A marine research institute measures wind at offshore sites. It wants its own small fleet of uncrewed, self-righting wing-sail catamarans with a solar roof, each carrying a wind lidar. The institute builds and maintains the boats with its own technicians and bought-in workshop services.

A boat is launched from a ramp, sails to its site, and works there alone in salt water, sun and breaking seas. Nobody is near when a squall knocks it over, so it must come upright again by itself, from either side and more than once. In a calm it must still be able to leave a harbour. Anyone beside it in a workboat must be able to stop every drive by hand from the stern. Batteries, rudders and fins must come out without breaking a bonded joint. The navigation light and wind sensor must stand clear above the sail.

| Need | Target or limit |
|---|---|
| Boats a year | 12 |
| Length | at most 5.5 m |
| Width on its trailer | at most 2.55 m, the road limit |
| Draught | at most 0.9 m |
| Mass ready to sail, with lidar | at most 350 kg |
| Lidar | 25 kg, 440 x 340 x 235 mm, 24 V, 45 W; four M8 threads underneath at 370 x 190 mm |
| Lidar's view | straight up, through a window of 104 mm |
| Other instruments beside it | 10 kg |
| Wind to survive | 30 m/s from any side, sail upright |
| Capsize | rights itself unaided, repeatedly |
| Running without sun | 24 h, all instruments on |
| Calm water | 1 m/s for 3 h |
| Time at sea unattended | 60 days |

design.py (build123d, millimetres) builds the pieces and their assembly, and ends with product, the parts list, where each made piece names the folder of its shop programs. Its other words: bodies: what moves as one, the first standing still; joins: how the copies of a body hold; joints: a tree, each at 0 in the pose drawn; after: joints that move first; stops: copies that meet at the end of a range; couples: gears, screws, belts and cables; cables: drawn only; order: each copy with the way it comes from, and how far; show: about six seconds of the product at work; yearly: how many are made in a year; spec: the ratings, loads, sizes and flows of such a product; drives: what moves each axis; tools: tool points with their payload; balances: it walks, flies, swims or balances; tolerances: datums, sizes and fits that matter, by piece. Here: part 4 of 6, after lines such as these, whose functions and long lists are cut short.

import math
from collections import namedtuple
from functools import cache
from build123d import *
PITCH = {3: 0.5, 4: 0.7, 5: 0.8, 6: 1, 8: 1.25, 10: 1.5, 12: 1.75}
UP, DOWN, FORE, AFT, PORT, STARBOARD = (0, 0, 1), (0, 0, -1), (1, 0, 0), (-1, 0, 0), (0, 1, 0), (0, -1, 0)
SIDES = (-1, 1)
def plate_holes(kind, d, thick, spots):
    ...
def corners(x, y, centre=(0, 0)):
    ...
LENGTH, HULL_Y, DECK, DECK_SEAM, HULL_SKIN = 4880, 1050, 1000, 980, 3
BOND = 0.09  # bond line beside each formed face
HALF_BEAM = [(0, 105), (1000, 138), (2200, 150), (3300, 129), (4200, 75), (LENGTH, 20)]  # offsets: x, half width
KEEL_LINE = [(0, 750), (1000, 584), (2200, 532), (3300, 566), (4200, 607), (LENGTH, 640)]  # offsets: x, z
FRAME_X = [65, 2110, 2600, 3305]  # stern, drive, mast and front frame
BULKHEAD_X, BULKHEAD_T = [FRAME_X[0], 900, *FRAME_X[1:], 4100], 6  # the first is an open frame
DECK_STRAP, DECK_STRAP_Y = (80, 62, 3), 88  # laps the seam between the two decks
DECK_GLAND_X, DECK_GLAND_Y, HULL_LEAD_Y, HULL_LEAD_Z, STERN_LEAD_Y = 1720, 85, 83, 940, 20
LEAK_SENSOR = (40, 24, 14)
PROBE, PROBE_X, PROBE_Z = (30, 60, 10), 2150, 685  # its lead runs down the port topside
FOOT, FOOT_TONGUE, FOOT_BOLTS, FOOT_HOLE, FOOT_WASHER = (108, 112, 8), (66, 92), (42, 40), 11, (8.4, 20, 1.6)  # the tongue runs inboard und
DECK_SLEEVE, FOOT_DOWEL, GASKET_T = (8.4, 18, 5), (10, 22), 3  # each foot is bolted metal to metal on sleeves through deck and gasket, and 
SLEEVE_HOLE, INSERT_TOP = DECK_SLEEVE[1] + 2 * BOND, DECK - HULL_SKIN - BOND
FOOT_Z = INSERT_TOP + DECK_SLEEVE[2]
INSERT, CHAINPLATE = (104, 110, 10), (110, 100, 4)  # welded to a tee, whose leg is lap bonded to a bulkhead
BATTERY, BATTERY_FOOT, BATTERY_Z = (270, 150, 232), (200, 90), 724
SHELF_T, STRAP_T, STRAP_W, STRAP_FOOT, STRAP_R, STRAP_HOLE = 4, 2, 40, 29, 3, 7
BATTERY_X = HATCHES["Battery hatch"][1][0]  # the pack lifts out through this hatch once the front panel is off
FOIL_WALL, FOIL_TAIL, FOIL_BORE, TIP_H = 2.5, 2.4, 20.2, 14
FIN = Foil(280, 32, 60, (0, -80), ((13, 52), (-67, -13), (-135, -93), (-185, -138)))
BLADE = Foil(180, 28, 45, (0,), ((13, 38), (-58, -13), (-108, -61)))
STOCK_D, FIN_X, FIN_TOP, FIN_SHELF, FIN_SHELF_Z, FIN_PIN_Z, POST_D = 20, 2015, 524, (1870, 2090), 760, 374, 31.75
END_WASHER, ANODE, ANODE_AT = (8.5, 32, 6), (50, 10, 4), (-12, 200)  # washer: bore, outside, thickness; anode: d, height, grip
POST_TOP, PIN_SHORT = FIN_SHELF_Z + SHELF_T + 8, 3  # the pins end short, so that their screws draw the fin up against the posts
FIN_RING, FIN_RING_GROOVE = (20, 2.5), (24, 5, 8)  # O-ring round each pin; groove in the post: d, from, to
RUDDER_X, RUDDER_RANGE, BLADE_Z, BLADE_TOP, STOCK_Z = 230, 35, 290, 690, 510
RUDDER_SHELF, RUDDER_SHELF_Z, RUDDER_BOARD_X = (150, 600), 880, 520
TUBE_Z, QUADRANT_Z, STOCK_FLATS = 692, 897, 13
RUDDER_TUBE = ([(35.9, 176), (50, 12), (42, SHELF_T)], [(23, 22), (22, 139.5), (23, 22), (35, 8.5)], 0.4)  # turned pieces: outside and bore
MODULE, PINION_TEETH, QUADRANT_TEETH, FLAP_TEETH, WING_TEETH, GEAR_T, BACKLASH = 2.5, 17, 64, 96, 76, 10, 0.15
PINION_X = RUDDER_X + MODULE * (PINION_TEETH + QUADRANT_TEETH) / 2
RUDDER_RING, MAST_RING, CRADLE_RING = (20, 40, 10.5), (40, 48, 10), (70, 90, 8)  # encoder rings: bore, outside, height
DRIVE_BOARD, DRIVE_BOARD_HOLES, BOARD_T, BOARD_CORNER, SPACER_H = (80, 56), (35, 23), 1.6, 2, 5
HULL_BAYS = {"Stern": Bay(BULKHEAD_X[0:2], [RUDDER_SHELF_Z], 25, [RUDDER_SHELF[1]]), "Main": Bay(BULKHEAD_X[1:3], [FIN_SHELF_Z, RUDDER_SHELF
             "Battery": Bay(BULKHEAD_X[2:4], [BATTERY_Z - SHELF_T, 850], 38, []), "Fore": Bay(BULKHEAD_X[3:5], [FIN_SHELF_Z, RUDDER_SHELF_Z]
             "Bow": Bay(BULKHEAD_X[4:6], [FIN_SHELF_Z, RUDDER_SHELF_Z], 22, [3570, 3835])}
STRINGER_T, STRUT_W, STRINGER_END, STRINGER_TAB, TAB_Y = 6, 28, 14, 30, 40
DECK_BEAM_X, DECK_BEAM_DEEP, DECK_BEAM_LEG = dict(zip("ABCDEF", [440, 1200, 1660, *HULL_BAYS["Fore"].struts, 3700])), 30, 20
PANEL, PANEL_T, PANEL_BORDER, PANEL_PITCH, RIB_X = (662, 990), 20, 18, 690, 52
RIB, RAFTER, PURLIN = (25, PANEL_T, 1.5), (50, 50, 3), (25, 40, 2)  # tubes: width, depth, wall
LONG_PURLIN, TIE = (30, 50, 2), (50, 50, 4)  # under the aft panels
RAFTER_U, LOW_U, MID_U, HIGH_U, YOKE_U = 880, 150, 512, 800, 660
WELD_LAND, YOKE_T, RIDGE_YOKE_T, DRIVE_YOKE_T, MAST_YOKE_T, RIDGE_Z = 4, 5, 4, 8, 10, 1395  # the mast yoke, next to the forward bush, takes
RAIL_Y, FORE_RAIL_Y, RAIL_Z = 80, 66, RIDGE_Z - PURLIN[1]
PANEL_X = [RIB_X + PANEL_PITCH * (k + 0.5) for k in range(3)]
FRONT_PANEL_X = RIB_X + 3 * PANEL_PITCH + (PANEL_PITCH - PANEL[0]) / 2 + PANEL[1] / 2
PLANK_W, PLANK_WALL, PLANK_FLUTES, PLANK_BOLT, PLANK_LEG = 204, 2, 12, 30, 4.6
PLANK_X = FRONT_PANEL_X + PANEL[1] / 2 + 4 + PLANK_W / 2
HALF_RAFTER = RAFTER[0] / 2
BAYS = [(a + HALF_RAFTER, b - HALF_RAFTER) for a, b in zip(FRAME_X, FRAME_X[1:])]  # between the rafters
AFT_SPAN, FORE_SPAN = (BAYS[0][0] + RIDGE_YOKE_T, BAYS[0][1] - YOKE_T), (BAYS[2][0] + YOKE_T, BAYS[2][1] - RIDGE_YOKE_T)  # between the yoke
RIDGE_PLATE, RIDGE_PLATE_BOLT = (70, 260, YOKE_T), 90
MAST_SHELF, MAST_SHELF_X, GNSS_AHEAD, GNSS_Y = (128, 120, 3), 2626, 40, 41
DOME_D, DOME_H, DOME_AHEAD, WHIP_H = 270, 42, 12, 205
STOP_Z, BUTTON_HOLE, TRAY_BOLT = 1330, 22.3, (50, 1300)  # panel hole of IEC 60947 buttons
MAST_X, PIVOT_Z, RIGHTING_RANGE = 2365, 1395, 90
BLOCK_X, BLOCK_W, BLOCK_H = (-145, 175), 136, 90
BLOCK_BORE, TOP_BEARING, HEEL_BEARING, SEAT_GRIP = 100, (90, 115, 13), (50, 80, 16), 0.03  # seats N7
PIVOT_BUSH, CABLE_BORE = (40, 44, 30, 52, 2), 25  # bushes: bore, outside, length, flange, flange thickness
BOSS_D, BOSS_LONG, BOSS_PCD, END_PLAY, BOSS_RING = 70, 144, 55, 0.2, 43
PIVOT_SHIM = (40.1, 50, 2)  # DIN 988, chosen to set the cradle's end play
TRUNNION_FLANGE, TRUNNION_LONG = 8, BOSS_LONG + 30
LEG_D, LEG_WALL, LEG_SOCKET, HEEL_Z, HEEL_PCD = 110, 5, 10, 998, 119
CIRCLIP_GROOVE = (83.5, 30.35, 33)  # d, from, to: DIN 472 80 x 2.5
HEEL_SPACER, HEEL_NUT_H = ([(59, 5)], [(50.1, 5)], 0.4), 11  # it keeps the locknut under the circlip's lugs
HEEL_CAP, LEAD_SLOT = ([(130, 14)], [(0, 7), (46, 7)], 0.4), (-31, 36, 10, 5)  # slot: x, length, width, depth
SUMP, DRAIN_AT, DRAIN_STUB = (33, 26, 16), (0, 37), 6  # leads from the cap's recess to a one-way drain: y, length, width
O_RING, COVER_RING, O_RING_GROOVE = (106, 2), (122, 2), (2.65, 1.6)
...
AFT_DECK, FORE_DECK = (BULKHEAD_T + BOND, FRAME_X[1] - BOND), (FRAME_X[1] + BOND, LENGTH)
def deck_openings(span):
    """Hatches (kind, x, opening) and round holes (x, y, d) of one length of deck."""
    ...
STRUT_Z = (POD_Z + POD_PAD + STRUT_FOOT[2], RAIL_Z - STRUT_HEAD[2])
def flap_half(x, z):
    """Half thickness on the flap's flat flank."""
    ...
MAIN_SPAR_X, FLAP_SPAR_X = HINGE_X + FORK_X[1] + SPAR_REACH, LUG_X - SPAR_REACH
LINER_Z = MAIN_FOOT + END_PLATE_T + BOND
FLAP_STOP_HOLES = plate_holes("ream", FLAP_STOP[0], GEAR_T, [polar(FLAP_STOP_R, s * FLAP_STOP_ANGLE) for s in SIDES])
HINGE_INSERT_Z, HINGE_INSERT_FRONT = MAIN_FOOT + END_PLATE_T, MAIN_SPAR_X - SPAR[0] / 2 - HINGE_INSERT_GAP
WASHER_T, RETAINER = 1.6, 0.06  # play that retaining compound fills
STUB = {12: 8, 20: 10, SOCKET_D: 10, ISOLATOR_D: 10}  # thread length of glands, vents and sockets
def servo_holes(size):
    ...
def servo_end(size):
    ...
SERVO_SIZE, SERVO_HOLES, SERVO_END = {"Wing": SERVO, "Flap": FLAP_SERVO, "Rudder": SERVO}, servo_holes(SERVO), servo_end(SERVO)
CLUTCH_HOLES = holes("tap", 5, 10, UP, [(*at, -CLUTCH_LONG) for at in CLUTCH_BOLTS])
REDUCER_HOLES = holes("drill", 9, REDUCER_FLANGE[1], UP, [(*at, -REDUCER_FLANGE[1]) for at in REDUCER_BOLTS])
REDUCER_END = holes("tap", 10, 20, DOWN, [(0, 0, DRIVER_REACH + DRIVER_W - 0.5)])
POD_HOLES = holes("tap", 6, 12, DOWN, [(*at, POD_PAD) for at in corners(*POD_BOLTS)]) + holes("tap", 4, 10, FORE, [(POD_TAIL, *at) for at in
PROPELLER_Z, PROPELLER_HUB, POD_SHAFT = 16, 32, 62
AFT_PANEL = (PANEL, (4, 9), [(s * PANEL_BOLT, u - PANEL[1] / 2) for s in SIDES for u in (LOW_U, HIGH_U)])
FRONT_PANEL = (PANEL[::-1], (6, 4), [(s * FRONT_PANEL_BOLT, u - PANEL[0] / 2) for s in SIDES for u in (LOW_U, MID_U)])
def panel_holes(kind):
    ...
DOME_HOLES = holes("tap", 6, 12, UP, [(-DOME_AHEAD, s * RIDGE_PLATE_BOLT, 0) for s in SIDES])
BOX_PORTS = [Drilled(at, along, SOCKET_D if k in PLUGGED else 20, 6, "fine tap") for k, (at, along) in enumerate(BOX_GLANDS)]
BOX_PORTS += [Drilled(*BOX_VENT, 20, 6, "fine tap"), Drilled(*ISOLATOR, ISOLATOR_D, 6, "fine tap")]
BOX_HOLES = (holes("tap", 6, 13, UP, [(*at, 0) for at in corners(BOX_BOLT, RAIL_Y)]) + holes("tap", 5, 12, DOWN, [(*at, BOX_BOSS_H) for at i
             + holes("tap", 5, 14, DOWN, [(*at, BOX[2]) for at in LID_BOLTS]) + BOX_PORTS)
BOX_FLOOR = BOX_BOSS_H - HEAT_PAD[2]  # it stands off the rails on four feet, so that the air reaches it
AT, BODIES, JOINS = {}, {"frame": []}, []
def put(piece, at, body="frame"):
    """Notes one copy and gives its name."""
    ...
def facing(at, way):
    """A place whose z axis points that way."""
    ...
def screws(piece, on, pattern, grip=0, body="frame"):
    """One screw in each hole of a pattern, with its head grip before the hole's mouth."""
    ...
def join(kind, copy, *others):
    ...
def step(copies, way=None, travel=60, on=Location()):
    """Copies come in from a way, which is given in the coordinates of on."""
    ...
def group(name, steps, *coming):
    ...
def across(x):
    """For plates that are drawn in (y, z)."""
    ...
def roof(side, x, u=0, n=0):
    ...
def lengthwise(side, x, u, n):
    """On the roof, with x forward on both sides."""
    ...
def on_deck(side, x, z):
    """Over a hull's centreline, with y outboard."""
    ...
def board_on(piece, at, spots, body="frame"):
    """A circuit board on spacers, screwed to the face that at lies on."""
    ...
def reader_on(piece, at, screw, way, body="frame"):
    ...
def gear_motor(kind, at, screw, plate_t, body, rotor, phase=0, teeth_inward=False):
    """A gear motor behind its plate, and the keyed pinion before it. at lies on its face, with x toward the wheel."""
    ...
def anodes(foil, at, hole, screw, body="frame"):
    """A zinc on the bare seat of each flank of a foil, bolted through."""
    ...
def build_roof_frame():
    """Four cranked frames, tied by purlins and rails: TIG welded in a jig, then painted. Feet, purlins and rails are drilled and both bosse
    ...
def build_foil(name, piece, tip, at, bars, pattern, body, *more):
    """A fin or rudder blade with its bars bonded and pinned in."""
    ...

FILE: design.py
def build_rudder_drive(at, name):
    """On its shelf, with the tube that reaches down to the keel."""
    shelf_top, stock = RUDDER_SHELF_Z + SHELF_T, at * Pos(RUDDER_X, 0, 0)
    shelf, tube, saddle_ = put("Rudder shelf", at * Pos(0, 0, RUDDER_SHELF_Z)), put("Rudder tube", stock * Pos(0, 0, TUBE_Z)), put("Rudder saddle", at)
    bushes = [put("Stock bush", stock * facing((0, 0, TUBE_Z), DOWN)), put("Stock bush", stock * Pos(0, 0, shelf_top - RUDDER_TUBE[1][-1][1]))]
    seal = put("Stock seal", stock * facing((0, 0, shelf_top), DOWN))
    motor_steps = gear_motor("Rudder", at * Pos(PINION_X, 0, RUDDER_SHELF_Z) * Rot(0, 0, 180), "Screw M5x12", SHELF_T, "frame", f"{name} pinion")
    join("press", tube, *bushes, seal)
    join("glue", tube, shelf, saddle_)
    steps = [step(shelf), step(tube, DOWN, 20), step(saddle_, DOWN, 40), step(bushes[0], DOWN, 30), step(bushes[1], UP, 40), step(seal, UP, 20), *motor_steps,
             *board_on("Drive board", at * Pos(RUDDER_BOARD_X, 0, shelf_top), corners(*DRIVE_BOARD_HOLES))]
    return shelf, [saddle_], group(f"{name} rudder drive", steps, UP, 320)


def build_fin_posts(at, name):
    shelf, saddle_, feet = put("Fin shelf", at * Pos(0, 0, FIN_SHELF_Z)), put("Fin saddle", at), [at * Pos(FIN_X + x, 0, FIN_TOP) for x in FIN.bores]
    posts, rings = [put("Fin post", foot) for foot in feet], [put("O-ring 20x2.5", foot * Pos(0, 0, sum(FIN_RING_GROOVE[1:]) / 2)) for foot in feet]
    for post in posts:
        join("glue", post, shelf, saddle_)
    return shelf, [saddle_], group(f"{name} fin posts", [step(shelf), step(posts, DOWN, 30), step(saddle_, DOWN, 45), step(rings, DOWN, 12)], UP, 260)


def build_battery_shelf(at, name):
    at = at * Pos(0, 0, BATTERY_Z - SHELF_T)
    shelf, clinched = put("Battery shelf", at), [put("Clinch nut M6", at * facing((*h.at[:2], 0), DOWN)) for h in CLINCH_HOLES]
    join("press", shelf, *clinched)
    return shelf, [], group(f"{name} battery shelf", [step(shelf), step(clinched, DOWN, 10)], UP, 40)


def build_crate(at, name):
    """The hull's inner structure, bay by bay from the stern. Its tabs and ledges hold each plate in place until the skins are on."""
    walls = [put(kind, at * across(x - BULKHEAD_T / 2)) for kind, x in zip(("Stern frame", "Stern bulkhead", "Main bulkhead", "Mast bulkhead", "Front bulkhead", "Bow bulkhead"), BULKHEAD_X)]
    on_ledge = {"Stern": build_rudder_drive, "Main": build_fin_posts, "Battery": build_battery_shelf}
    order, plates, saddles, uppers = [step(walls[0])], [], [], {}
    for (kind, bay), ends in zip(HULL_BAYS.items(), zip(walls, walls[1:])):
        for top in bay.tops:
            uppers[kind] = put(f"{kind} stringer", at * Pos(0, 0, top - BOND - STRINGER_T))
            join("glue", uppers[kind], *ends)
            plates.append(uppers[kind])
            order.append(step(uppers[kind], FORE, 20))
            if top == bay.tops[0] and kind in on_ledge:
                shelf, pads, steps = on_ledge[kind](at, name)
                join("glue", shelf, uppers[kind])
                plates, saddles, order = plates + [shelf], saddles + pads, order + steps
        order.append(step(ends[1], FORE, 20))
    beams = [put(f"Deck beam {letter}", at * across(x - BULKHEAD_T / 2)) for letter, x in DECK_BEAM_X.items()]
    for beam, under in zip(beams, (plates[1], uppers["Main"], uppers["Main"], uppers["Fore"], uppers["Fore"], uppers["Bow"])):
        join("glue", beam, under)
    order.append(step(beams, UP, 30))
    return walls, beams, plates, saddles, order


def fit_bulkheads(at, name, walls):
    """Chainplates, vents, glands and leak sensors."""
    order, inserts, insert_z = [], [], INSERT_TOP - INSERT[2]
    for x in FRAME_X:
        way = 1 if x == FRAME_X[0] else -1
        inserts.append(put("Deck insert", at * Pos(x, 0, insert_z)))
        leg = put("Chainplate", at * across(x + way * (BULKHEAD_T / 2 + BOND + CHAINPLATE[2] / 2) - CHAINPLATE[2] / 2) * Pos(0, insert_z - CHAINPLATE[1] / 2))
        join("weld", inserts[-1], leg)
        join("glue", walls[BULKHEAD_X.index(x)], leg, inserts[-1])
        order += group(f"{name} chainplate {len(inserts)}", [step(inserts[-1]), step(leg, DOWN, 20)], UP, 120)
    faces = {s: [(piece, at * facing((x + s * BULKHEAD_T / 2, y, HULL_LEAD_Z), (s, 0, 0))) for x, row in BULKHEAD_FITTINGS.items() for piece, y in row.items()] for s in SIDES}
    leaks = [put("Leak sensor", at * across(x - LEAK_SENSOR[2] / 2) * Pos(0, z)) for x, z in LEAK_SPOTS]
    join("glue", walls[1], leaks[0])
    join("glue", walls[2], *leaks[1:])
    return inserts, order + [step([put(*fitting) for fitting in faces[-1]], AFT, 20), step([put("Nut M20", face) for _, face in faces[1]], FORE, 20),
                             step(screws("Gland M12", at * across(BULKHEAD_X[1] - BULKHEAD_T / 2), BULKHEAD_GLANDS), FORE, 20), step(leaks, PORT, 60)]

def fit_out(at, name):
    """Rudder and fin go into the closed hull from below and the battery through its hatch, and come out the same way."""
    rudder, stock, shelf_top = f"{name} rudder", at * Pos(RUDDER_X, 0, 0), RUDDER_SHELF_Z + SHELF_T
    blade_at, fin_at, battery_at = stock * Pos(0, 0, BLADE_Z), at * Pos(FIN_X, 0, TIP_H), at * Pos(BATTERY_X, 0, BATTERY_Z)
    bar = put("Rudder stock", stock * Pos(0, 0, STOCK_Z), rudder)
    order = build_foil(rudder, "Rudder blade", "Rudder tip", blade_at, [bar], BLADE_HOLES, rudder, *anodes(BLADE, blade_at, BLADE_ANODE_HOLE, "Screw M6x45", rudder))
    ring, quadrant = put("Rudder encoder ring", stock * Pos(0, 0, QUADRANT_Z - RUDDER_RING[2]), rudder), put("Rudder quadrant", stock * Pos(0, 0, QUADRANT_Z), rudder)
    join("glue", ring, quadrant)
    GEARED[f"{name} pinion"] += (quadrant,)
    quadrant_top, tops = stock * Pos(0, 0, QUADRANT_Z + GEAR_T), [at * Pos(FIN_X + x, 0, POST_TOP) for x in FIN.bores]
    order += [step(put("Thrust washer", stock * Pos(0, 0, shelf_top)), UP, 130), step(ring, UP, 130),
              *reader_on("Rudder encoder reader", at * Pos(0, 0, shelf_top) * RUDDER_READER, "Screw M3x16", UP), step(quadrant, UP, 130),
              step(put("End washer", quadrant_top, rudder), UP, 20), step(put("Screw M8x25", quadrant_top * Pos(0, 0, END_WASHER[2]), rudder), UP, 30)]
    pins = [put("Fin pin", at * Pos(FIN_X + x, 0, FIN_PIN_Z)) for x in FIN.bores]
    order += build_foil(f"{name} fin", "Fin", "Fin tip", fin_at, pins, FIN_HOLES, "frame", *anodes(FIN, fin_at, ANODE_HOLE, "Screw M6x50"))
    return order + [step([put("End washer", top) for top in tops], UP, 240), step([put("Screw M8x25", top * Pos(0, 0, END_WASHER[2])) for top in tops], UP, 30),
                    step(put("Battery", battery_at), UP, 300), step(put("Battery strap", battery_at), UP, 300), step(screws("Screw M6x12", at * Pos(0, 0, BATTERY_Z - SHELF_T), CLINCH_HOLES, STRAP_T), UP, 300)]


def build_hull(side):
    name, at = SIDE_NAME[side], Pos(0, side * HULL_Y, 0)
    walls, beams, plates, saddles, order = build_crate(at, name)
    inserts, fitting = fit_bulkheads(at, name, walls)
    straps = [put("Deck strap", at * Pos(FRAME_X[1], s * DECK_STRAP_Y, DECK - HULL_SKIN - BOND - DECK_STRAP[2])) for s in SIDES]
    keel, sheers = put("Keel tape", at), [put("Sheer tape right", at), put("Sheer tape left", at)]
    shells, transom, foam = [put("Hull shell right", at), put("Hull shell left", at)], put("Transom", at * across(0)), put("Reserve foam", at)
    loop, bar = put("Bow loop", at * FOREDECK), put("Loop bar", at * LOOP_BAR_AT)
    join("weld", loop, bar)  # its legs are bedded in sealant where they pass the shells
    join("glue", walls[2], *straps)
    join("glue", keel, *walls, *saddles)
    for shell, tape in zip(shells, sheers):
        join("glue", tape, *walls, *beams)
        join("glue", shell, keel, tape, *walls, *plates, bar, transom, foam)
    join("glue", *shells)
    order += [*fitting, step(straps, UP, 20), step(keel, DOWN, 60), step(sheers[0], STARBOARD, 40), step(sheers[1], PORT, 40), step(shells[0], STARBOARD, 170),
              *group(f"{name} bow loop", [step(bar), step(loop, UP, 30, FOREDECK)], PORT, 60), step(shells[1], PORT, 170), step(transom, AFT, 30), step(foam) | {"in_place": "poured"}]

    decks, hatches = [put("Aft deck", at), put("Fore deck", at)], []
    for deck_, span in zip(decks, (AFT_DECK, FORE_DECK)):
        stations = [*zip(inserts, FRAME_X), *zip(walls, BULKHEAD_X), *zip(beams, DECK_BEAM_X.values())]
        join("glue", deck_, *shells, *sheers, *straps, *(under for under, x in stations if span[0] - 1 < x < span[1] + 1))
        for kind, x, _ in deck_openings(span)[0]:
            hatches.append([put(f"{kind} {part}", at * Pos(x, 0, DECK + BOND)) for part in ("frame", "lid")])  # the lid unlatches and lifts off
            join("glue", deck_, hatches[-1][0])
    join("glue", *decks, transom)
    spots = [at * Pos(DECK_GLAND_X, s * side * DECK_GLAND_Y, DECK) for s in SIDES]
    glands = [step([put("Gland M20", spots[0]), put("Hull vent", spots[1])], UP, 20), step([put("Nut M20", spot * facing((0, 0, -HULL_SKIN), DOWN)) for spot in spots], DOWN, 20)]
    sleeves = [put("Deck sleeve", at * Pos(*spot, INSERT_TOP)) for spot in DECK_BOLTS]
    for k, (sleeve, (x, _)) in enumerate(zip(sleeves, DECK_BOLTS)):
        join("glue", sleeve, inserts[k // 4], decks[x > FRAME_X[1]])
    order += [*group(f"{name} aft deck", [step(decks[0]), *glands], UP, 60), step(decks[1], UP, 60), *fit_out(at, name), *(step(hatch, UP, 30) for hatch in hatches),
              step(sleeves, UP, 10), step([put("Foot gasket", on_deck(side, x, (DECK + FOOT_Z - GASKET_T) / 2)) for x in FRAME_X], UP, 10)]
    if side > 0:
        probe = put("Water probe", at * Plane((PROBE_X, faired(HALF_BEAM, PROBE_X) + BOND, PROBE_Z), x_dir=FORE, z_dir=PORT).location)
        join("glue", probe, shells[1])
        order.append(step(probe, PORT, 20))
    seats = [at * Pos(*spot, FOOT_Z + FOOT[2]) for spot in DECK_BOLTS]
    dowels = [put("Dowel 10x22", at * Pos(*spot, FOOT_Z + FOOT[2] - FOOT_DOWEL[1])) for spot in DECK_DOWELS]
    JOINS.extend([dowel, inserts[k // 2], "press"] for k, dowel in enumerate(dowels))  # with sealant
    return group(f"{name} hull", order, DOWN, 100) + [step([put("Sealing washer", seat) for seat in seats], UP, 10), step([put("Screw M8x25", seat * Pos(0, 0, FOOT_WASHER[2])) for seat in seats], UP, 30),
                                                      step(dowels, UP, 25)]


def build_cradle():
    at, body, heel = PIVOT, "cradle", Pos(MAST_X, 0, HEEL_Z)
    block, leg, housing = put("Cradle block", at, body), put("Cradle leg", Pos(MAST_X, 0, LEG_Z), body), put("Heel housing", heel, body)
    join("weld", leg, block, housing)  # the seats of both bearings and both bushes are bored afterwards
    bushes = [put("Pivot bush", at * facing((x, 0, 0), way), body) for x, way in zip(BLOCK_X, (AFT, FORE))]
    seats = [at * Pos(0, 0, BLOCK_H / 2 - TOP_BEARING[2]), heel * Pos(0, 0, CIRCLIP_GROOVE[2])]
    bearings = [[put(f"{kind} bearing outer", seat, body), put(f"{kind} bearing inner", seat, "wing")] for kind, seat in zip(("Top", "Heel"), seats)]
    join("press", block, *bushes, bearings[0][0])
    join("press", housing, bearings[1][0])
    web_at = at * across(BLOCK_X[0] - WEB_T)
    web, rim = put("Sector web", web_at, body), put("Sector rim", web_at * Pos(0, 0, -RIM_W), body)
    dowels = [put("Dowel 12x24", web_at * Pos(*spot, 1), body) for spot in WEB_DOWELS]
    join("press", block, *dowels)
    steps = [step(block), step(leg, DOWN, 30), step(housing, DOWN, 30), step(bushes[0], AFT), step(bushes[1], FORE), step(bearings[0], UP, 30), step(bearings[1], DOWN),
             step(put("Circlip 80", seats[1] * Pos(0, 0, -2.5), body), DOWN, 40),
             step(dowels, AFT, 30), *group("sector", [step(web), step(rim, AFT, 20), step(screws("Screw M8x25", web_at * Pos(0, 0, -RIM_W), RIM_HOLES, WEB_T, body), FORE, 40)], AFT, 100),
             step(screws("Screw M12x30", at, BLOCK_HOLES[:4], WEB_T, body), AFT, 40),
             *reader_on("Cradle encoder reader", at * across(BLOCK_X[1]) * Pos(CRADLE_READER_Y, 0, 0), "Screw M3x20", UP, body),
             *(step(screws("Gland M12", heel, [h], 0, body), tuple(-Vector(h.along)), 20) for h in HEEL_GLANDS)]
    roof_z = BLOCK_H / 2 - POCKET_ROOF
    lock_at = at * Pos(*LOCK_AT, roof_z)
    steps += [*gear_motor("Wing", at * Pos(WING_PINION_X, 0, roof_z) * Rot(0, 0, 180), "Screw M5x16", POCKET_ROOF, body, "wing pinion", -WING_POSE * WING_TEETH / PINION_TEETH),
              step([put("Wing lock", lock_at, body), put("Wing lock bolt", lock_at, "lock")], DOWN, 110)]
    for s in SIDES:
        steps += [step(put("Cradle guard", at * Plane.XZ.offset(-s * (BLOCK_W + GUARD_T) / 2 - GUARD_T / 2).location, body), (0, s, 0), 20),
                  step(screws("Screw M5x12", at, [h for h in BLOCK_HOLES if h.along == (0, -s, 0)], GUARD_T, body), (0, s, 0), 20)]
    cover_at = at * Pos(0, 0, BLOCK_H / 2)
    ring = put("Cradle encoder ring", BOSS_AT[1] * Pos(0, 0, BOSS_LONG - CRADLE_RING[2] - 0.6))
    join("glue", ring, "Pivot boss-2")
    order = [step(ring, AFT, 20), *group("cradle", steps, DOWN, 300), step([put("Pivot shim", boss * Pos(0, 0, BOSS_LONG)) for boss in BOSS_AT], UP, 80),
             step(put("O-ring 122x2", at * Pos(0, 0, (BLOCK_H - O_RING_GROOVE[1]) / 2), body), UP, 30), step(put("Cradle cover", cover_at, body), UP, 30),
             step(screws("Screw M5x12", cover_at, plate_holes("drill", 5, COVER_T, COVER_BOLTS[:2]), 0, body) + screws("Sunk screw M5x12", cover_at, COVER_HOLES, 0, body), UP, 20),
             step(put("Wing gear guard", cover_at * Pos(WING_GEAR_GUARD[1], 0, COVER_T), body), UP, 30),
             step(screws("Screw M5x25", cover_at, plate_holes("drill", 5, COVER_T, COVER_BOLTS[2:]), WING_GEAR_GUARD[0][2], body), UP, 30)]
    for boss in BOSS_AT:
        order += [step(put("Trunnion", boss * Pos(0, 0, -TRUNNION_FLANGE)), DOWN, 190, boss), step(screws("Screw M6x20", boss, BOSS_HOLES, TRUNNION_FLANGE), DOWN, 25, boss)]
    grommet = put("Grommet 25", BOSS_AT[0] * facing((0, 0, -TRUNNION_FLANGE), DOWN))
    join("press", grommet, "Trunnion-1")
    return order + [step(grommet, AFT, 15)]


def build_righting_drive():
    at, rotor = Plane((BAYS[1][0], 0, DRIVER_Z), x_dir=UP, z_dir=FORE).location, "righting pinion"
    end = at * Pos(0, 0, DRIVER_REACH + DRIVER_W)
    steps = [step([put("Righting motor", at), put("Righting motor output", at, rotor)]), step(put("Righting pinion", at * Pos(0, 0, DRIVER_REACH), rotor), FORE, 40),
             step(put("Righting washer", end, rotor), FORE, 10), step(put("Screw M10x20", end * Pos(0, 0, DRIVER_WASHER[2]), rotor), FORE, 25)]
    nuts = [step(put("Nut M8", at * Pos(*spot, DRIVE_YOKE_T))) | {"path": [[16, 0, 0], [0, math.copysign(260, -spot[1]), 0]]} for spot in REDUCER_BOLTS]
    on_switches = lambda piece, x, way: step([put(piece, facing((x, *spot), way)) for spot in SWITCH_SPOTS], way, 80 if way == AFT else 10)
    switches = [on_switches("Nut M12", BAYS[1][0] + DRIVE_YOKE_T, FORE), on_switches("Limit switch", WEB_X - SWITCH_GAP, AFT), on_switches("Nut M12", BAYS[1][0], AFT)]
    guard_at = across(BAYS[1][0] + DRIVE_YOKE_T) * Pos(0, DRIVER_Z)
    guard = [step(put("Pinion guard", guard_at)) | {"path": [[15, 0, 0], [0, 0, -150]]}, step(screws("Sunk screw M4x25", guard_at, HOOD_HOLES), FORE, 50)]
    return group("righting drive", steps, AFT, 160) + [step(screws("Screw M8x35", at, REDUCER_HOLES), AFT, 40), *nuts, *guard, *switches]


def close_element(kind, at, body, ribs, spacers, foot, cap):
    """Bonds both skins of a wing element to its ribs and round the hinges' spacers, fills it with foam, and bonds its cap on top."""
    skins, core = [put(f"{kind} skin right", at, body), put(f"{kind} skin left", at, body)], put(f"{kind} core", at, body)
    for skin in skins:
        join("glue", skin, *ribs, *spacers, foot, cap, core)
    join("glue", *skins)
    join("glue", core, *spacers, foot, cap)
    return skins, [step(skins[0], STARBOARD, 70, at), step(skins[1], PORT, 70, at), step(core) | {"in_place": "poured"}, step(cap, UP, 50)]


def knuckles(piece, at, lie, back, body, spar):
    """Forks or lugs on the hinge line; each is screwed to its spar, through a bonded spacer at its back."""
    backs = [at * facing((back, 0, z), (math.copysign(1, back), 0, 0)) for z in HINGE_Z]
    blocks = [put(piece, at * Pos(0, 0, z) * lie * Pos(0, 0, -KNUCKLE_T / 2), body) for z in HINGE_Z]
    stack, grip = lambda part, along: [put(part, face * Pos(0, 0, along), body) for face in backs], SPACER_LONG + SPAR[2]
    spacers = stack("Hinge spacer", 0)
    for spacer, block in zip(spacers, blocks):
        join("glue", spacer, block, spar)
    return blocks, spacers, [step(spacers, DOWN, 20, backs[0]), step(blocks, DOWN, 20, backs[0]),
                             step(stack("Washer M8", grip), UP, 10, backs[0]), step(stack("Screw M8x60", grip + WASHER_T), UP, 62, backs[0])]


def solar_face(kind, skin, place, body, way, at):
    """Two strips and the junction box between them, bonded to a skin."""
    units = [[put(f"{kind} solar strip", place(z), body), put(f"{kind} strip margin", place(z), body)] for z in STRIP_Z] + [[put(f"{kind} junction box", place(LEAD_Z), body)]]
    join("glue", skin, *sum(units, []))
    return [step(parts, way, 20, at) for parts in units]


def build_flap():
    at, body = FLAP, "flap"
    spar, foot = put("Wing spar", at * Pos(FLAP_SPAR_X, 0, SPAR_Z[0]) * Rot(0, 0, 180), body), put("Flap foot plate", at * Pos(0, 0, WING_FOOT), body)
    ribs = [put(f"Flap rib {letter}", at * Pos(0, 0, z), body) for letter, z in zip("ABCDE", FLAP_RIB_Z)]
    join("glue", spar, *ribs)
    cap_at = at * Pos(0, 0, WING_HEAD + BOND)
    lugs, spacers, lug_steps = knuckles("Hinge lug", at, Location(), LUG_X, body, spar)
    skins, closing = close_element("Flap", at, body, ribs, spacers, foot, put("Flap cap", cap_at, body))
    steps = [step(spar), *(step(rib, UP, SPAR_Z[1] - z + 10) for rib, z in zip(ribs, FLAP_RIB_Z)), *lug_steps, *closing[:2], step(foot, DOWN, 20), *closing[2:]]
    for s in SIDES:
        bushes = [put("Hinge bush", at * facing((0, 0, z + s * KNUCKLE_T / 2), (0, 0, s)), body) for z in HINGE_Z]
        JOINS.extend([*pair, "press"] for pair in zip(bushes, lugs))
        steps.append(step(bushes, (0, 0, s), 15))
    head_at, sector_at = cap_at * Pos(0, 0, FLAP_CAP_H), at * Pos(0, 0, WING_FOOT - GEAR_T)
    sector, stops = put("Flap sector", sector_at, body), [put("Dowel 12x22", sector_at * Pos(*h.at[:2]), body) for h in FLAP_STOP_HOLES]
    join("press", sector, *stops)
    GEARED["flap stops"] = stops
    steps += [step(put("Flap head plate", head_at, body), UP, 20), step(screws("Button screw M6x20", cap_at, FLAP_CAP_HOLES[:3], END_PLATE_T, body), UP, 25),
              step(screws("Twin gland M12", head_at, FLAP_HEAD_HOLES[1:], 0, body), UP, 20), *group("flap sector", [step(sector), step(stops, UP, 25)], DOWN, 30),
              step(screws("Sunk screw M6x16", sector_at, FLAP_SECTOR_HOLES[:-1], 0, body), DOWN, 20)]
    join("glue", "Flap head plate-1", "Flap cap-1")
    for skin, s in zip(skins, SIDES):
        flank = lambda x, z: Vector(x, s * flap_half(x, z), z)
        chord, span = flank(1, 0) - flank(0, 0), flank(0, 1) - flank(0, 0)
        on_flank_ = lambda z: at * Plane(flank(FLAP_STRIP_X, z), x_dir=span.cross(span.cross(chord)), z_dir=span.cross(chord) * s).location * Pos(0, 0, BOND)
        steps += solar_face("Flap", skin, on_flank_, body, (0, s, 0), at)
    return group("flap", steps, AFT, 150, at)


def build_wing_foot():
    """The main element's foot plate, with the flap's drive in it, and the collar and its wheel under it."""
    at, body = WING, "wing"
    foot_at, collar_at, wheel_at = (at * Pos(0, 0, z) for z in (MAIN_FOOT, COLLAR_Z, WING_WHEEL_TOP - WING_WHEEL_T))
    foot, collar, wheel = put("Main foot plate", foot_at, body), put("Mast collar", collar_at, body), put("Wing wheel", wheel_at, body)
    face = foot_at * Pos(0, 0, -MOTOR_GASKET_FITTED)
    plate_at, v_ring = face * Pos(0, 0, -MOTOR_PLATE_T), put("V-ring", collar_at * Pos(0, 0, sum(long for _, long in MAST_COLLAR[0][:2])), body)
    drive = gear_motor("Flap", face * Pos(FLAP_PINION_X, 0, 0) * Rot(0, 180, 0), "Sunk screw M5x12", MOTOR_PLATE_T, body, "flap pinion", FLAP_POSE * FLAP_TEETH / PINION_TEETH, True)
    GEARED["flap pinion"] += ("Flap sector-1",)
    GEARED["wing pinion"] += (wheel,)
    leak = put("Leak sensor", foot_at * Pos(WING_LEAK_X, 0, END_PLATE_T) * Rot(0, 0, 90), body)
    join("glue", foot, collar, leak)
    join("press", v_ring, collar)
    steps = [step(foot), step(leak, UP, 20), *group("flap drive", [step(put("Motor plate", plate_at, body)), *drive, step(put("Motor gasket", face, body), UP, 210),
                                                                  step(put("O-ring 52x2.5", foot_at * Pos(FLAP_PINION_X, 0, MOTOR_RING_SEAT[1] / 2), body), UP, 210)], DOWN, 215),
             step(screws("Sunk screw M6x12", plate_at, MOTOR_PLATE_HOLES[:2], 0, body), DOWN, 20),
             step(put("Flap gear guard", plate_at * Pos(FLAP_GEAR_GUARD[1], 0, -FLAP_GEAR_GUARD[0][2]), body), DOWN, 45),
             step(screws("Screw M6x25", plate_at, MOTOR_PLATE_HOLES[2:4], FLAP_GEAR_GUARD[0][2], body), DOWN, 30),
             *group("collar", [step(collar), step(v_ring, DOWN, 50), step(wheel, DOWN, 50), step(screws("Screw M6x16", wheel_at, WING_WHEEL_HOLES[:-1], COLLAR_FLANGE_T, body), UP, 25)], DOWN, 30),
             step(screws("Screw M6x16", collar_at, COLLAR_HOLES[:4], END_PLATE_T, body), UP, 25)]
    return foot, collar, group("wing foot", steps, DOWN, 700)


def build_wing():
    at, body = WING, "wing"
    mast, heel = put("Mast", at * Pos(0, 0, MAST_Z), body), put("Mast heel", at * Pos(0, 0, MAST_HEEL_Z), body)
    (foot, collar, foot_steps), ribs = build_wing_foot(), [put("Main rib", at * Pos(0, 0, z), body) for z in MAIN_RIB_Z]
    spar, cap_at = put("Wing spar", at * Pos(MAIN_SPAR_X, 0, SPAR_Z[0]), body), at * Pos(0, 0, WING_HEAD + BOND)
    cap = put("Main cap", cap_at, body)
    on_mast = [(rib, z) for rib, z in zip(ribs, MAIN_RIB_Z) if z < MAST_TOP]
    join("glue", mast, heel, collar, foot, *ribs[:len(on_mast)])
    join("glue", spar, *ribs)
    _, spacers, fork_steps = knuckles("Hinge fork", at * Pos(HINGE_X, 0, 0), Rot(90, 0, 0), FORK_X[1], body, spar)
    skins, closing = close_element("Main", at, body, ribs, spacers, foot, cap)
    insert_at = at * Pos(0, 0, HINGE_INSERT_Z)
    insert = put("Hinge insert", insert_at, body)
    join("glue", insert, *skins)
    insert_steps = [step(insert, AFT, 30, at), step(screws("Screw M5x35", insert_at, HINGE_INSERT_HOLES, 0, body), UP, 40)]
    head_at = at * Pos(0, 0, CAP_TOP)
    head, head_top = put("Main head plate", head_at, body), head_at * Pos(0, 0, END_PLATE_T)
    hinge_tops = [MAIN_FOOT + END_PLATE_T, CAP_TOP + END_PLATE_T]
    bushes = [put("Hinge bush", at * Pos(HINGE_X, 0, z), body) for z in hinge_tops]
    for bush, seat in zip(bushes, (foot, head)):
        join("press", bush, seat)
    mouths = [at * facing((-MAST_D / 2, 0, z), AFT) for z in (DRIVE_LEAD_Z, LEAD_Z)]
    grommets = [put("Grommet 14", mouth, body) for mouth in (*mouths, head_top)]
    join("press", mast, *grommets[:-1])
    join("press", head, grommets[-1])
    join("glue", head, cap)
    liner, lid = put("Motor liner", at * Pos(0, 0, LINER_Z), body), put("Liner lid", at * Pos(0, 0, LINER_TOP - LINER_WALL), body)
    socket = put("Wing socket", at * Pos(0, 0, WING_SOCKET_Z), body)
    stopper, conduit = (put(piece, at * Pos(0, 0, MAST_TOP - MAST_PLUG_T), body) for piece in ("Mast plug", "Conduit"))
    join("glue", liner, foot, lid)
    join("glue", lid, mast)
    join("glue", stopper, mast, conduit)
    join("glue", socket, heel)
    steps = [step(mast), *(step(rib, UP, MAST_TOP - z + 10) for rib, z in on_mast), step(grommets[:-1], AFT, 15, at), step(lid, AFT, 30, at), step(liner, AFT, 30, at), *foot_steps, step(heel, DOWN, 90), step(socket, DOWN, 90),
             step(stopper, UP, 15), step(spar, AFT, 30, at), step(ribs[len(on_mast):], FORE, 30, at), step(conduit, UP, CONDUIT[2]), *insert_steps, *fork_steps, *closing, step(head, UP, 20), step(screws("Button screw M6x20", cap_at, MAIN_CAP_HOLES[:3], END_PLATE_T, body), UP, 25),
             step(screws("Twin gland M12", head_at, MAIN_HEAD_HOLES[-1:], 0, body), UP, 20), step(bushes + grommets[-1:], UP, 15)]
    for skin, s in zip(skins, SIDES):
        on_flank_ = lambda z: at * Pos(0, 0, z) * Rot(90 - 90 * s, 0, 0)
        steps += solar_face("Main", skin, on_flank_, body, (0, s, 0), at)
    post_foot, post = put("Post foot", head_top, body), put("Masthead post", head_top, body)
    light, sensor = put("Masthead light", at * Pos(0, 0, LIGHT_Z), body), put("Weather sensor", at * Pos(0, 0, SENSOR_Z), body)
    join("glue", post, post_foot, light, sensor)
    join("glue", post_foot, head)
    steps += [step(post_foot, UP, 20), step(screws("Screw M4x10", head_top, POST_FOOT_HOLES, 0, body), UP, 20), step(post, UP, 40), step(light, UP, 180), step(sensor, UP, 40), *build_flap(),
              step([put(piece, at * Pos(HINGE_X, 0, z), "flap") for piece, z in (("Hinge pin", MAIN_FOOT - HINGE_GAP + FOOT_SHOULDER), ("Head pin", CAP_TOP - HEAD_GAP + HEAD_SHOULDER))], UP, 30),
              *(step([put(piece, at * facing((HINGE_X, 0, z + way[2] * FORK_H / 2), way), body) for z in HINGE_Z], way, 75) for piece, way in (("Screw M8x70", UP), ("Nut M8", DOWN)))]

    # under the cradle: locknut, encoder and the cap with the slip ring
    join("press", collar, "Top bearing inner-1")  # a push fit, j6, from which the mast can be drawn
    ring, cap_at = put("Mast encoder ring", at * Pos(0, 0, MAST_HEEL_Z), body), Pos(MAST_X, 0, HEEL_Z - HEEL_CAP[0][0][1])
    recess = cap_at * Pos(0, 0, HEEL_CAP[1][0][1])
    slip_ring = [put("Slip ring stator", recess, "cradle"), put("Slip ring rotor", recess * Rot(0, 0, WING_POSE), body)]
    join("glue", heel, ring)
    join("press", heel, slip_ring[1])  # as it goes in, its plug enters the wing's socket
    cap_steps = [step(put("Heel cap", cap_at, "cradle")), step(screws("Heel drain", cap_at, HEEL_DRAIN_HOLE, 0, "cradle"), DOWN, 15), step(slip_ring, UP, 20), step(screws("Screw M3x6", cap_at, HEEL_CAP_HOLES[-2:], 3, "cradle"), UP, 15),
                 *reader_on("Mast encoder reader", Pos(MAST_X + MAST_READER_X, 0, HEEL_Z), "Screw M3x20", UP, "cradle"),
                 step(put("O-ring 106x2", Pos(MAST_X, 0, HEEL_Z - O_RING_GROOVE[1] / 2), "cradle"), UP, 70)]
    spacer_at = at * Pos(0, 0, HEEL_Z + CIRCLIP_GROOVE[2] - HEEL_SPACER[0][0][1])
    return group("wing", steps, UP, 480) + [step(put("Heel spacer", spacer_at, body), DOWN, 40), step(put("Heel nut", spacer_at * Pos(0, 0, -HEEL_NUT_H), body), DOWN, 40),
                                            step(ring, DOWN, 30), *group("heel cap", cap_steps, DOWN, 70),
                                            step(screws("Screw M5x25", Pos(MAST_X, 0, HEEL_Z), HEEL_HOUSING_HOLES[:4], HEEL_CAP[0][0][1], "cradle"), DOWN, 30)]

def build_thruster():
    head_at, pod_at = Pos(STRUT_X, 0, STRUT_Z[1]), Pos(STRUT_X, 0, POD_Z)
    strut_at = Pos(STRUT_X + STRUT_BORE_X, 0, STRUT_Z[0])
    head, strut, foot = put("Strut head", head_at), put("Thruster strut", strut_at), put("Strut foot", pod_at * Pos(0, 0, POD_PAD))
    join("weld", strut, head, foot)
    tail = pod_at * Plane((POD_TAIL, 0, 0), x_dir=UP, z_dir=AFT).location
    steps = [step(strut), step(head, UP), step(foot, DOWN), step([put("Thruster pod", pod_at), put("Thruster shaft", tail, "propeller")], DOWN),
             step(screws("Screw M6x16", pod_at, POD_HOLES[:4], STRUT_FOOT[2]), UP, 25), step(put("Propeller guard", tail), AFT), step(screws("Screw M4x16", pod_at, POD_HOLES[4:], DUCT_HUB_T), AFT, 25),
             step(put("Propeller", tail * Pos(0, 0, PROPELLER_Z), "propeller"), AFT, 70), step(put("Nut M10", tail * Pos(0, 0, PROPELLER_Z + PROPELLER_HUB), "propeller"), AFT, 30),
             *anodes(BLADE, strut_at, BLADE_ANODE_HOLE, "Screw M6x45")]
    return group("thruster", steps, DOWN) + [step(screws("Flange screw M6x12", head_at, STRUT_HEAD_HOLES, PURLIN[2]), UP, 55)]


def build_electronics():
    at = BOX_AT
    chassis = at * Pos(0, 0, BOX_BOSS_H)
    top = chassis * Pos(0, 0, CHASSIS[2])
    units = [put(piece, top * Pos(*spot)) for piece, unit in (("Solar charger", CHARGER), ("Motor controller", CONTROLLER), ("Contactor", CONTACTOR), ("Computer", COMPUTER), ("Flap buffer", BUFFER)) for spot in unit.spots]
    base, pads = put("Box base", at), [put("Heat pad", at * Pos(*spot, BOX_FLOOR)) for spot in CHARGER.spots + CONTROLLER.spots]
    join("glue", base, *pads)
    fittings = ["Socket" if k in PLUGGED else "Gland M20" for k in range(len(BOX_GLANDS))] + ["Hull vent", "Isolator"]
    steps = [step(base), step(pads, UP, 110, at), step(put("Chassis plate", chassis), UP, 110, at), step(screws("Screw M5x12", at, BOX_HOLES[4:8], CHASSIS[2]), UP, 20, at), step(units, UP, 110, at),
             step(screws("Screw M4x10", chassis, [h for h in CHASSIS_HOLES if h.d == 4], LUG_T), UP, 20, at), *board_on("Power board", top * Pos(*POWER_BOARD_AT), POWER_BOARD_SCREWS),
             *board_on("Drive board", top * WING_BOARD, corners(*DRIVE_BOARD_HOLES)), *(step(screws(piece, at, [h]), tuple(-Vector(h.along)), 20, at) for piece, h in zip(fittings, BOX_PORTS)),
             step(put("Box lid", at * Pos(0, 0, BOX[2] + LID_H) * Rot(180, 0, 0)), UP, 20, at), step(screws("Screw M5x35", at, BOX_HOLES[8:14], LID_H), UP, 40, at)]
    order = group("electronics box", steps, DOWN) + [step(screws("Flange screw M6x12", at, BOX_HOLES[:4], PURLIN[2]), UP, 55)]
    order += [step(screws("Plug", at, [BOX_PORTS[k]]), tuple(-Vector(BOX_PORTS[k].along)), 20, at) for k in PLUGGED]

    # lidar on its tray, antennas and the stop button
    tray_at = Pos(sum(FORE_SPAN) / 2, 0, TRAY_Z)
    lidar_at, seats = tray_at * Pos(0, 0, TRAY_T + DAMPER[1]), [tray_at * Pos(*spot) for spot in corners(*DAMPER_AT)]
    order += group("lidar", [step([put("Lidar", lidar_at), put("Lidar window", lidar_at)]), step([put("Damper", seat * Pos(0, 0, TRAY_T)) for seat in seats], DOWN, 20),
                             step(put("Lidar tray", tray_at), DOWN, 40), step([put("Screw M8x12", seat * Rot(180, 0, 0)) for seat in seats], DOWN, 20)], DOWN, 300)
    for x, way, thick in zip(FORE_SPAN, (1, -1), (YOKE_T, RIDGE_YOKE_T)):
        spots = [(s * TRAY_BOLT[0], TRAY_BOLT[1]) for s in SIDES]
        order += [step([put("Screw M8x20", facing((x + way * TRAY_T, *spot), (way, 0, 0))) for spot in spots], (way, 0, 0), 25),
                  step([put("Nut M8", facing((x - way * thick, *spot), (-way, 0, 0))) for spot in spots], (-way, 0, 0), 15)]
    ridge_top = RIDGE_Z + RIDGE_PLATE[2]
    dome_at, stop_x = Pos(FRAME_X[3] + DOME_AHEAD, 0, ridge_top), FRAME_X[0] - HALF_RAFTER
    grommet = put("Grommet 22", facing((FRAME_X[0] + HALF_RAFTER + RIDGE_YOKE_T, 0, STOP_Z), FORE))
    join("press", grommet, "Ridge yoke-2")
    pucks = [Pos(MAST_SHELF_X + GNSS_AHEAD, s * GNSS_Y, PIVOT_Z + BOSS_RING) for s in SIDES]
    return order + [step([put("Satellite antenna base", dome_at), put("Satellite antenna lid", dome_at)], UP, 10), step(screws("Screw M6x16", dome_at, DOME_HOLES, RIDGE_PLATE[2]), DOWN, 25),
                    step(put("Radio antenna", Pos(FRAME_X[0], 0, ridge_top)), UP, 20), step(put("Nut M12", facing((FRAME_X[0], 0, RIDGE_Z), DOWN)), DOWN, 15),
                    step(put("Stop button", facing((stop_x - RIDGE_YOKE_T, 0, STOP_Z), AFT)), AFT, 35), step(put("Nut M22", facing((stop_x, 0, STOP_Z), FORE)), FORE, 25), step(grommet, FORE, 15),
                    step([put("GNSS antenna", puck * Pos(0, 0, MAST_SHELF[2])) for puck in pucks], UP, 10), step([put("Screw M5x10", puck * Rot(180, 0, 0)) for puck in pucks], DOWN, 100)]


def build_roof(side):
    order = []
    for name, kind, x in [("Panel", AFT_PANEL, x) for x in PANEL_X] + [("Front panel", FRONT_PANEL, FRONT_PANEL_X)]:
        at = roof(side, x, kind[0][1] / 2)
        panel = [put(f"{name} frame", at), put(f"{name} cells", at)]
        join("glue", *panel)
        in_tie = [h for h in panel_holes(kind) if kind is FRONT_PANEL and side * h.at[0] > 0 < h.at[1]]
        bolts = screws("Flange screw M6x12", at, [h for h in panel_holes(kind) if h not in in_tie], PURLIN[2]) + screws("Flange screw M6x16", at, in_tie, TIE[2])
        order += [step(panel, UP, 25, at), step(bolts, DOWN, 62, at)]
    at = lengthwise(side, PLANK_X, PANEL[0] / 2, -PANEL_T)
    bolts = [lengthwise(side, PLANK_X + PLANK_BOLT, u, 0) for u in (LOW_U, MID_U)]
    seats = [bolt * facing((0, 0, -PANEL_T - PURLIN[2]), DOWN) for bolt in bolts]
    return order + [step(put("Front plank", at), UP, 25, at), step([put("Screw M6x35", bolt) for bolt in bolts], UP, 40, at),
                    step([put("Washer M6", seat) for seat in seats], DOWN, 45, at), step([put("Nut M6", seat * Pos(0, 0, WASHER_T)) for seat in seats], DOWN, 45, at)]


SIDE_NAME, GEARED = {-1: "starboard", 1: "port"}, {}
LEAK_SPOTS = [(x + way * (BULKHEAD_T + LEAK_SENSOR[2]) / 2, faired(KEEL_LINE, x) + LEAK_SENSOR[1]) for x, way in ((BULKHEAD_X[1], -1), (BULKHEAD_X[2], -1), (BULKHEAD_X[2], 1))]  # low in each bay that has a hatch
PIVOT = Pos(MAST_X, 0, PIVOT_Z)
WING = Pos(MAST_X, 0, 0) * Rot(0, 0, WING_POSE)
FLAP = WING * Pos(HINGE_X, 0, 0) * Rot(0, 0, FLAP_POSE)
BOX_AT = Pos(BOX_X, 0, RAIL_Z) * Rot(180, 0, 0)
BOSS_AT = [PIVOT * facing((x + s * (PIVOT_BUSH[4] + END_PLAY + PIVOT_SHIM[2] + BOSS_LONG), 0, 0), (-s, 0, 0)) for x, s in zip(BLOCK_X, SIDES)]
ORDER = build_roof_frame() + build_hull(-1) + build_hull(1) + build_cradle() + build_righting_drive() + build_electronics() + build_thruster() + build_roof(-1) + build_roof(1) + build_wing()


# ---------------------------------------------------------------- the list of pieces

ALLOY, SHEET, PROFILE, STAINLESS = "aluminium 6061-T6", "aluminium 5052-H32", "aluminium 6063-T6", "stainless steel 316"
WHITE, IVORY, SILVER, LIGHT_GREY, DARK, BLACK = "#f2f1ee plastic", "#ebe8de plastic", "aluminium", "#c6c7c8 paint", "#47474a paint", "black plastic"
SERVOS = {"Wing": (10, 20), "Flap": (6.5, 30), "Rudder": (18, 11)}  # one motor with three gear ratios: rpm, N m
SERVO_GRAMS = {"Wing": 1500, "Flap": 1750, "Rudder": 1500}
SERVO_FITTINGS = {"Wing": "encoder", "Flap": "CAN drive that returns to a set position when its supply fails, spring brake, overload clutch of 39 N m and multi-turn absolute encoder on the output", "Rudder": "encoder and spring brake"}
TAPES = {"Keel tape": 370, "Sheer tape left": 295, "Sheer tape right": 295}  # grams


def made(material, finish, *names, **more):
    return {name: {"folder": name.lower().replace(" ", "_"), "material": material, "finish": finish, **more} for name in names}


def bought(what, material, finish, grams, threads=()):
    return {"bought": what, "material": material, "finish": finish, "grams": grams, **({"threads": list(threads)} if threads else {})}


def thread(male, d, pitch, z0, z1):
    return {"male": male, "d": d, "pitch": pitch, "from": [0, 0, z0], "to": [0, 0, z1]}


def tapped(pattern):
    return [{"male": False, "d": h.d, "pitch": 1.5 if h.kind == "fine tap" else PITCH[h.d], "from": list(h.at), "to": list(Vector(h.at) + Vector(h.along) * h.depth)} for h in pattern]


def standard(prefix, norm):
    """Every size of one standard part that the boat uses, in A4 stainless. Screws go in with a locking thread sealant, which also parts them from the aluminium."""
    return {name: {"bought": f"{norm} {name[len(prefix):]}", "material": STAINLESS, "finish": "stainless steel"} for name in AT if name.startswith(prefix)}


def unit(what, *parts):
    """The parts of one bought unit, each (name, material, finish, grams[, threads])."""
    return {name: bought(what, *rest) for name, *rest in parts}


PIECES = {
    **made("ASA", IVORY, "Hull shell left", "Hull shell right", "Aft deck", "Fore deck", "Transom"),
    **made("ASA", WHITE, "Main skin left", "Main skin right", "Flap skin left", "Flap skin right", "Main rib", *(f"Flap rib {letter}" for letter in "ABCDE"),
           "Stern frame", *(f"{kind} bulkhead" for kind in ("Stern", "Main", "Mast", "Front", "Bow")), *(f"{kind} stringer" for kind in HULL_BAYS), *(f"Deck beam {letter}" for letter in DECK_BEAM_X),
           "Deck strap", "Rib cap", "Mast plug", "Motor liner", "Liner lid"),
    **made("ASA", "#1d5446 plastic", "Main cap"),
    **made("ASA", "#8b8b8d plastic", "Flap cap"),
    **made("PETG", BLACK, "Fin tip", "Rudder tip", "Propeller guard", "Pinion guard", "Fin saddle", "Rudder saddle"),
    **made("rubber EPDM", "black rubber", "Motor gasket"),
    **made("foam", "black rubber", "Foot gasket"),  # closed-cell EPDM
    **made(SHEET, SILVER, "Rudder shelf", "Battery shelf", "Fin shelf", "Battery strap", "Lidar tray", "Chassis plate", "Cradle cover"),
    **made(SHEET, LIGHT_GREY, "Mast shelf", "Ridge plate"),
    **made(SHEET, DARK, "Cradle guard"),
    **made(ALLOY, LIGHT_GREY, "Rafter", "Drive rafter", "Mast rafter", "Drive post", "Stern rib", "Roof rib", "Short rib", "Low purlin", "High purlin", "Mid purlin", "Tie purlin", "Fore purlin",
           "Aft rail", "Fore rail", "Frame foot", "Ridge yoke", "Bearing yoke", "Drive yoke", "Mast yoke", "Tray yoke", "Pivot boss"),
    **made(ALLOY, SILVER, "Deck insert", "Chainplate", "Fin post", "Rudder tube", "Rudder quadrant", "Sector web", "Clutch plate",
           "Main foot plate", "Hinge insert", "Motor plate", "Flap foot plate", "Flap head plate", "Masthead post", "Post foot"),
    **made(ALLOY, SILVER, "Mast heel", threads=[thread(True, *HEEL_THREAD)]),
    **made(ALLOY, DARK, "Cradle block", "Cradle leg", "Heel housing", "Heel cap", "Strut head", "Strut foot", "Wing gear guard", "Flap gear guard"),
    **made(ALLOY, "#1b3a36 paint", "Main head plate"),
    **made(ALLOY, "white paint", "Mast collar", "Mast", "Wing spar", "Hinge fork", "Hinge lug", "Hinge spacer"),
    **made(PROFILE, DARK, "Fin", "Rudder blade", "Thruster strut"),
    **made(PROFILE, "#aeb0b8 paint", "Front plank"),
    **made(STAINLESS, "stainless steel", "Bow loop", "Loop bar", "Fin pin", "End washer", "Rudder stock", "Trunnion", "Heel spacer"),  # bar is bright drawn
    **made(STAINLESS, "chrome", "Pinion"),
    **made("stainless steel 1.4462", "chrome", "Righting pinion"),  # duplex: its teeth would bend in 316
    **made(STAINLESS, "stainless steel", "Sector rim", "Wing wheel", "Flap sector"),
    **made("FR4", "green plastic", "Drive board", "Power board"),
    **standard("Screw ", "ISO4762"), **standard("Sunk screw ", "ISO10642"), **standard("Button screw ", "ISO7380"),
    **standard("Washer ", "ISO7089"), **standard("Dowel ", "ISO2338"), **standard("Nut ", "ISO7040"), **standard("Clinch nut ", "CLINCH"),
    "Nut M12": bought("hex lock nut M12x1, 15 across flats, 2.5 high", STAINLESS, "stainless steel", 2, [thread(False, 12, 1, 0, 2.5)]),
    "Nut M20": bought("hex lock nut M20x1.5, 24 across flats, 3 high", "PA6", BLACK, 1, [thread(False, 20, 1.5, 0, 3)]),
    "Nut M22": bought("hex lock nut M22x1, 26 across flats, 2.5 high", STAINLESS, "stainless steel", 4, [thread(False, 22, 1, 0, 2.5)]),
    "Anode": bought("zinc disc anode 50 mm, for an M6 bolt", "zinc", "zinc", 105),
    **{f"Grommet {hole}": bought(f"push-in rubber grommet for a {hole} mm hole, 6 mm panel", "rubber EPDM", "black rubber", 1) for hole in (14, 22, CABLE_BORE)},
    "Tapping screw": {"bought": "TAPPING 4.8x32", "material": STAINLESS, "finish": "stainless steel"},
    "Gland M12": {"bought": "GLAND M12", "finish": BLACK},
    "Twin gland M12": bought("cable gland M12x1.5 with a two-hole seal for leads of 3 mm, IP68", "PA6", BLACK, 4, [thread(True, 12, 1.5, 0, -STUB[12])]),
    "Socket": bought("round panel socket M25x1.5, keyed, mixed 30 A and signal contacts, IP68", "PA6", BLACK, 35, [thread(True, SOCKET_D, 1.5, 0, -STUB[SOCKET_D]), thread(True, 24, 1.5, 4, 18)]),
    "Plug": bought("round cable plug with a screwed coupling ring, keyed, mixed 30 A and signal contacts, with a multi-hole seal, IP68", "PA6", BLACK, 50, [thread(False, 24, 1.5, 6, 18)]),
    "Wing socket": bought("round inline socket 28 mm, keyed, 8 ways, 10 A, potted", "PA6", BLACK, 20),
    "Isolator": bought("rotary DC isolator, five poles, 150 V 40 A, lockable, M40x1.5, IP67", "PA6", "#b3261e plastic", 300, [thread(True, ISOLATOR_D, 1.5, 0, -STUB[ISOLATOR_D])]),
    "Heat pad": bought("self-adhesive thermal gap pad 80 x 50 x 3, 3 W/mK", "silicone", "#8fa3b8 plastic", 30),
    "Conduit": bought("rigid PVC conduit 16 x 1.2, cut to length", "PVC", "grey plastic", 80),
    **{name: bought("glass fibre tape 50 mm, two plies, laid in toughened epoxy", "glass fibre and epoxy", "#c9d2b4 plastic", grams) for name, grams in TAPES.items()},
    "Gland M20": bought("cable gland M20x1.5 with a multi-hole seal, IP68", "PA6", BLACK, 10, [thread(True, 20, 1.5, 0, -STUB[20])]),
    "Hull vent": bought("membrane vent plug M20x1.5, IP68", "PA6", "grey plastic", 8, [thread(True, 20, 1.5, 0, -STUB[20])]),
    "Cable clip": bought("bonded stand-off cable clip for a 14 mm bundle, UV proof", "PA6", BLACK, 4),
    **{name: bought("two-part polyurethane pouring resin, rises to closed-cell rigid foam of 32 kg/m3, to 100 C", "foam", "#d9d7a8 plastic", grams)
       for name, grams in (("Main core", 2880), ("Flap core", 1700), ("Reserve foam", 790))},
    **{f"Flange screw M6x{long}": bought(f"flanged button head screw ISO 7380-2 M6 x {long}, A4", STAINLESS, "stainless steel", grams, [thread(True, 6, PITCH[6], 0, -long)]) for long, grams in ((12, 4.5), (16, 5.2))},
    "Rib sleeve": bought("round spacer M5 x 20, bore 5.3, outside 8, anodised aluminium", "aluminium", SILVER, 1.5),
    "Deck sleeve": bought("round spacer M8 x 5, bore 8.4, outside 18, anodised aluminium", "aluminium", SILVER, 2.7),
    "Sealing washer": bought("bonded sealing washer M8, 8.4 x 20 x 1.6, A4 with an EPDM lip", STAINLESS, "stainless steel", 3),
    "Pinion washer": bought("shaft end washer 4.3 x 16 x 1.5, A4", STAINLESS, "stainless steel", 2),
    "Pivot shim": bought("shim ring DIN 988 40 x 50 x 2, A4", STAINLESS, "stainless steel", 11),
    "Righting washer": bought("shaft end washer 10.5 x 48 x 4, A4", STAINLESS, "stainless steel", 55),
    "Spacer M3": bought("round spacer M3 x 5, bore 3.2, outside 6, nylon", "PA6", WHITE, 0.2),
    **{name: bought(f"shoulder screw 8 x {long}, M6, ISO 7379, A4", STAINLESS, "stainless steel", grams, [thread(True, 6, 1, -long, -long - 11)])
       for name, long, grams in (("Hinge pin", FOOT_SHOULDER, 11), ("Head pin", HEAD_SHOULDER, 14))},
    "Circlip 80": bought("bore circlip DIN 472 80 x 2.5", "stainless spring steel 301", "stainless steel", 22) | {"flexible": True},
    "Heel nut": bought("bearing locknut KM10, M50x1.5, self-locking", STAINLESS, "stainless steel", 140, [thread(False, *HEEL_THREAD[:2], 0, HEEL_NUT_H)]),
    **{f"O-ring {d}x{cord}": {"bought": f"ORING {d}x{cord}", "material": "rubber EPDM", "finish": "black rubber"} for d, cord in (O_RING, COVER_RING, MOTOR_RING, FIN_RING)},
    "V-ring": bought("V-ring seal VA-95", "rubber NBR", "black rubber", 18),
    "Stock seal": bought("rotary shaft seal 20 x 35 x 7, type A, nbr", "rubber NBR", "black rubber", 8),
    "Thrust washer": bought("polymer thrust washer 20 x 40 x 2.5", "acetal (POM)", "dark grey plastic", 4),
    "Pivot bush": bought("flanged plain bush 40 x 44 x 30, flange 52, plastic", "filled pa6 with solid lubricant", "dark grey plastic", 13),
    "Stock bush": bought("flanged plain bush 20 x 23 x 21.5, flange 30, acetal", "acetal (POM)", "dark grey plastic", 4),  # it stands in the sea, and must not swell
    "Hinge bush": bought("flanged plain bush 8 x 10 x 5.5, flange 15, plastic", "filled pa6 with solid lubricant", "dark grey plastic", 0.4),
    **unit("ball bearing S61818-2RS, 90 x 115 x 13, stainless", ("Top bearing outer", "stainless steel 420", "ground steel", 130), ("Top bearing inner", "stainless steel 420", "ground steel", 150)),
    **unit("ball bearing S6010-2RS, 50 x 80 x 16, stainless", ("Heel bearing outer", "stainless steel 420", "ground steel", 120), ("Heel bearing inner", "stainless steel 420", "ground steel", 140)),
    **{name: part for kind, rating in SERVOS.items() for name, part in
       unit("planetary gear motor 52 mm, 24 V 1.6 A, {} rpm, {} N m, keyed shaft 12, with {}, IP67".format(*rating, SERVO_FITTINGS[kind]),
            (f"{kind} motor", "steel and aluminium", "steel", SERVO_GRAMS[kind], tapped(servo_holes(SERVO_SIZE[kind]))), (f"{kind} motor shaft", STAINLESS, "steel", 40, tapped(servo_end(SERVO_SIZE[kind])))).items()},
    **unit("enclosed electromagnetic friction clutch 24 V 14 W, open without power, slips at 26 N m, keyed bore and shaft 12, IP67",
           ("Wing clutch", "steel and aluminium", "steel", 1000, tapped(SERVO_HOLES + CLUTCH_HOLES)), ("Wing clutch shaft", STAINLESS, "steel", 300, tapped(SERVO_END))),
    **unit("latching solenoid locking bolt 24 V 20 W, pin 12, stroke 12, stays in or out without power, with position switch, M20x1.5, IP67",
           ("Wing lock", STAINLESS, "stainless steel", 330, [thread(True, LOCK_NOSE[0], 1.5, 0, LOCK_NOSE[1])]), ("Wing lock bolt", STAINLESS, "ground steel", 60)),
    **unit("brushless planetary gear motor 24 V 250 W, flange 164, oil filled, 2.8 rpm, 520 N m, 700 peak, spring brake, splined shaft 8 x 36 x 40, IP68",
           ("Righting motor", "steel and aluminium", DARK, 8400), ("Righting motor output", STAINLESS, "steel", 900, tapped(REDUCER_END))),
    **unit("brushless thruster pod 24 V 450 W, 2000 rpm, 2.1 N m, IP68", ("Thruster pod", "aluminium", "black paint", 2300, tapped(POD_HOLES)),
           ("Thruster shaft", STAINLESS, "stainless steel", 45, [thread(True, 10, PITCH[10], PROPELLER_Z + PROPELLER_HUB - 4, POD_SHAFT)])),
    "Propeller": bought("propeller 172 x 110, three blades, bore 10, pin drive", "PA6-GF30", BLACK, 90),
    **unit("sealed capsule slip ring 25 mm, 2 x 10 A and 6 x 3 A, with keyed drive collar and plug, IP65", ("Slip ring stator", "aluminium", "black paint", 60), ("Slip ring rotor", "rubber NBR", "black rubber", 15)),
    **{f"{axis} encoder ring": bought(f"magnetic encoder ring {ring[1]}, bore {ring[0]}, absolute", "stainless steel 430", BLACK, grams)
       for axis, ring, grams in (("Rudder", RUDDER_RING, 70), ("Mast", MAST_RING, 45), ("Cradle", CRADLE_RING, 150))},
    **{f"{axis} encoder reader": bought("magnetic encoder reader, absolute, SSI on RS-422, 5 V, IP67", "zinc", "zinc", 32) for axis in ("Rudder", "Mast", "Cradle")},
    "Limit switch": bought("inductive proximity switch M12x1 x 100, factor 1 (4 mm on all metals), 24 V, IP68", STAINLESS, "stainless steel", 40, [thread(True, 12, 1, 0, SWITCH_BARREL)]),
    "Heel drain": bought("one-way drain plug M12x1.5, IP67", "PA6", "grey plastic", 3, [thread(True, 12, 1.5, 0, -DRAIN_STUB)]),
    "Leak sensor": bought("bilge water sensor 24 V, open collector, loops through, potted", "ABS", BLACK, 25),
    "Water probe": bought("water temperature and conductivity probe 24 V, CAN, potted", "ABS", BLACK, 40),
    **unit("framed solar panel 18 V 110 W, 662 x 990 x 20, light laminate", ("Panel frame", "aluminium", "#f0f0f2 paint", 2200, tapped(panel_holes(AFT_PANEL))), ("Panel cells", "silicon", "#1f2849 plastic", 1400)),
    **unit("framed solar panel 12 V 110 W, 990 x 662 x 20, light laminate", ("Front panel frame", "aluminium", "#f0f0f2 paint", 2200, tapped(panel_holes(FRONT_PANEL))), ("Front panel cells", "silicon", "#272d48 plastic", 1400)),
    **{name: part for kind in ("Main", "Flap") for name, part in
       unit("semi-flexible solar laminate 10 V 65 W, 308 x 1424 x 2.5", (f"{kind} solar strip", "silicon in ETFE", "#14151c plastic", 780), (f"{kind} strip margin", "silicon in ETFE", "#fbfbfb plastic", 70)).items()},
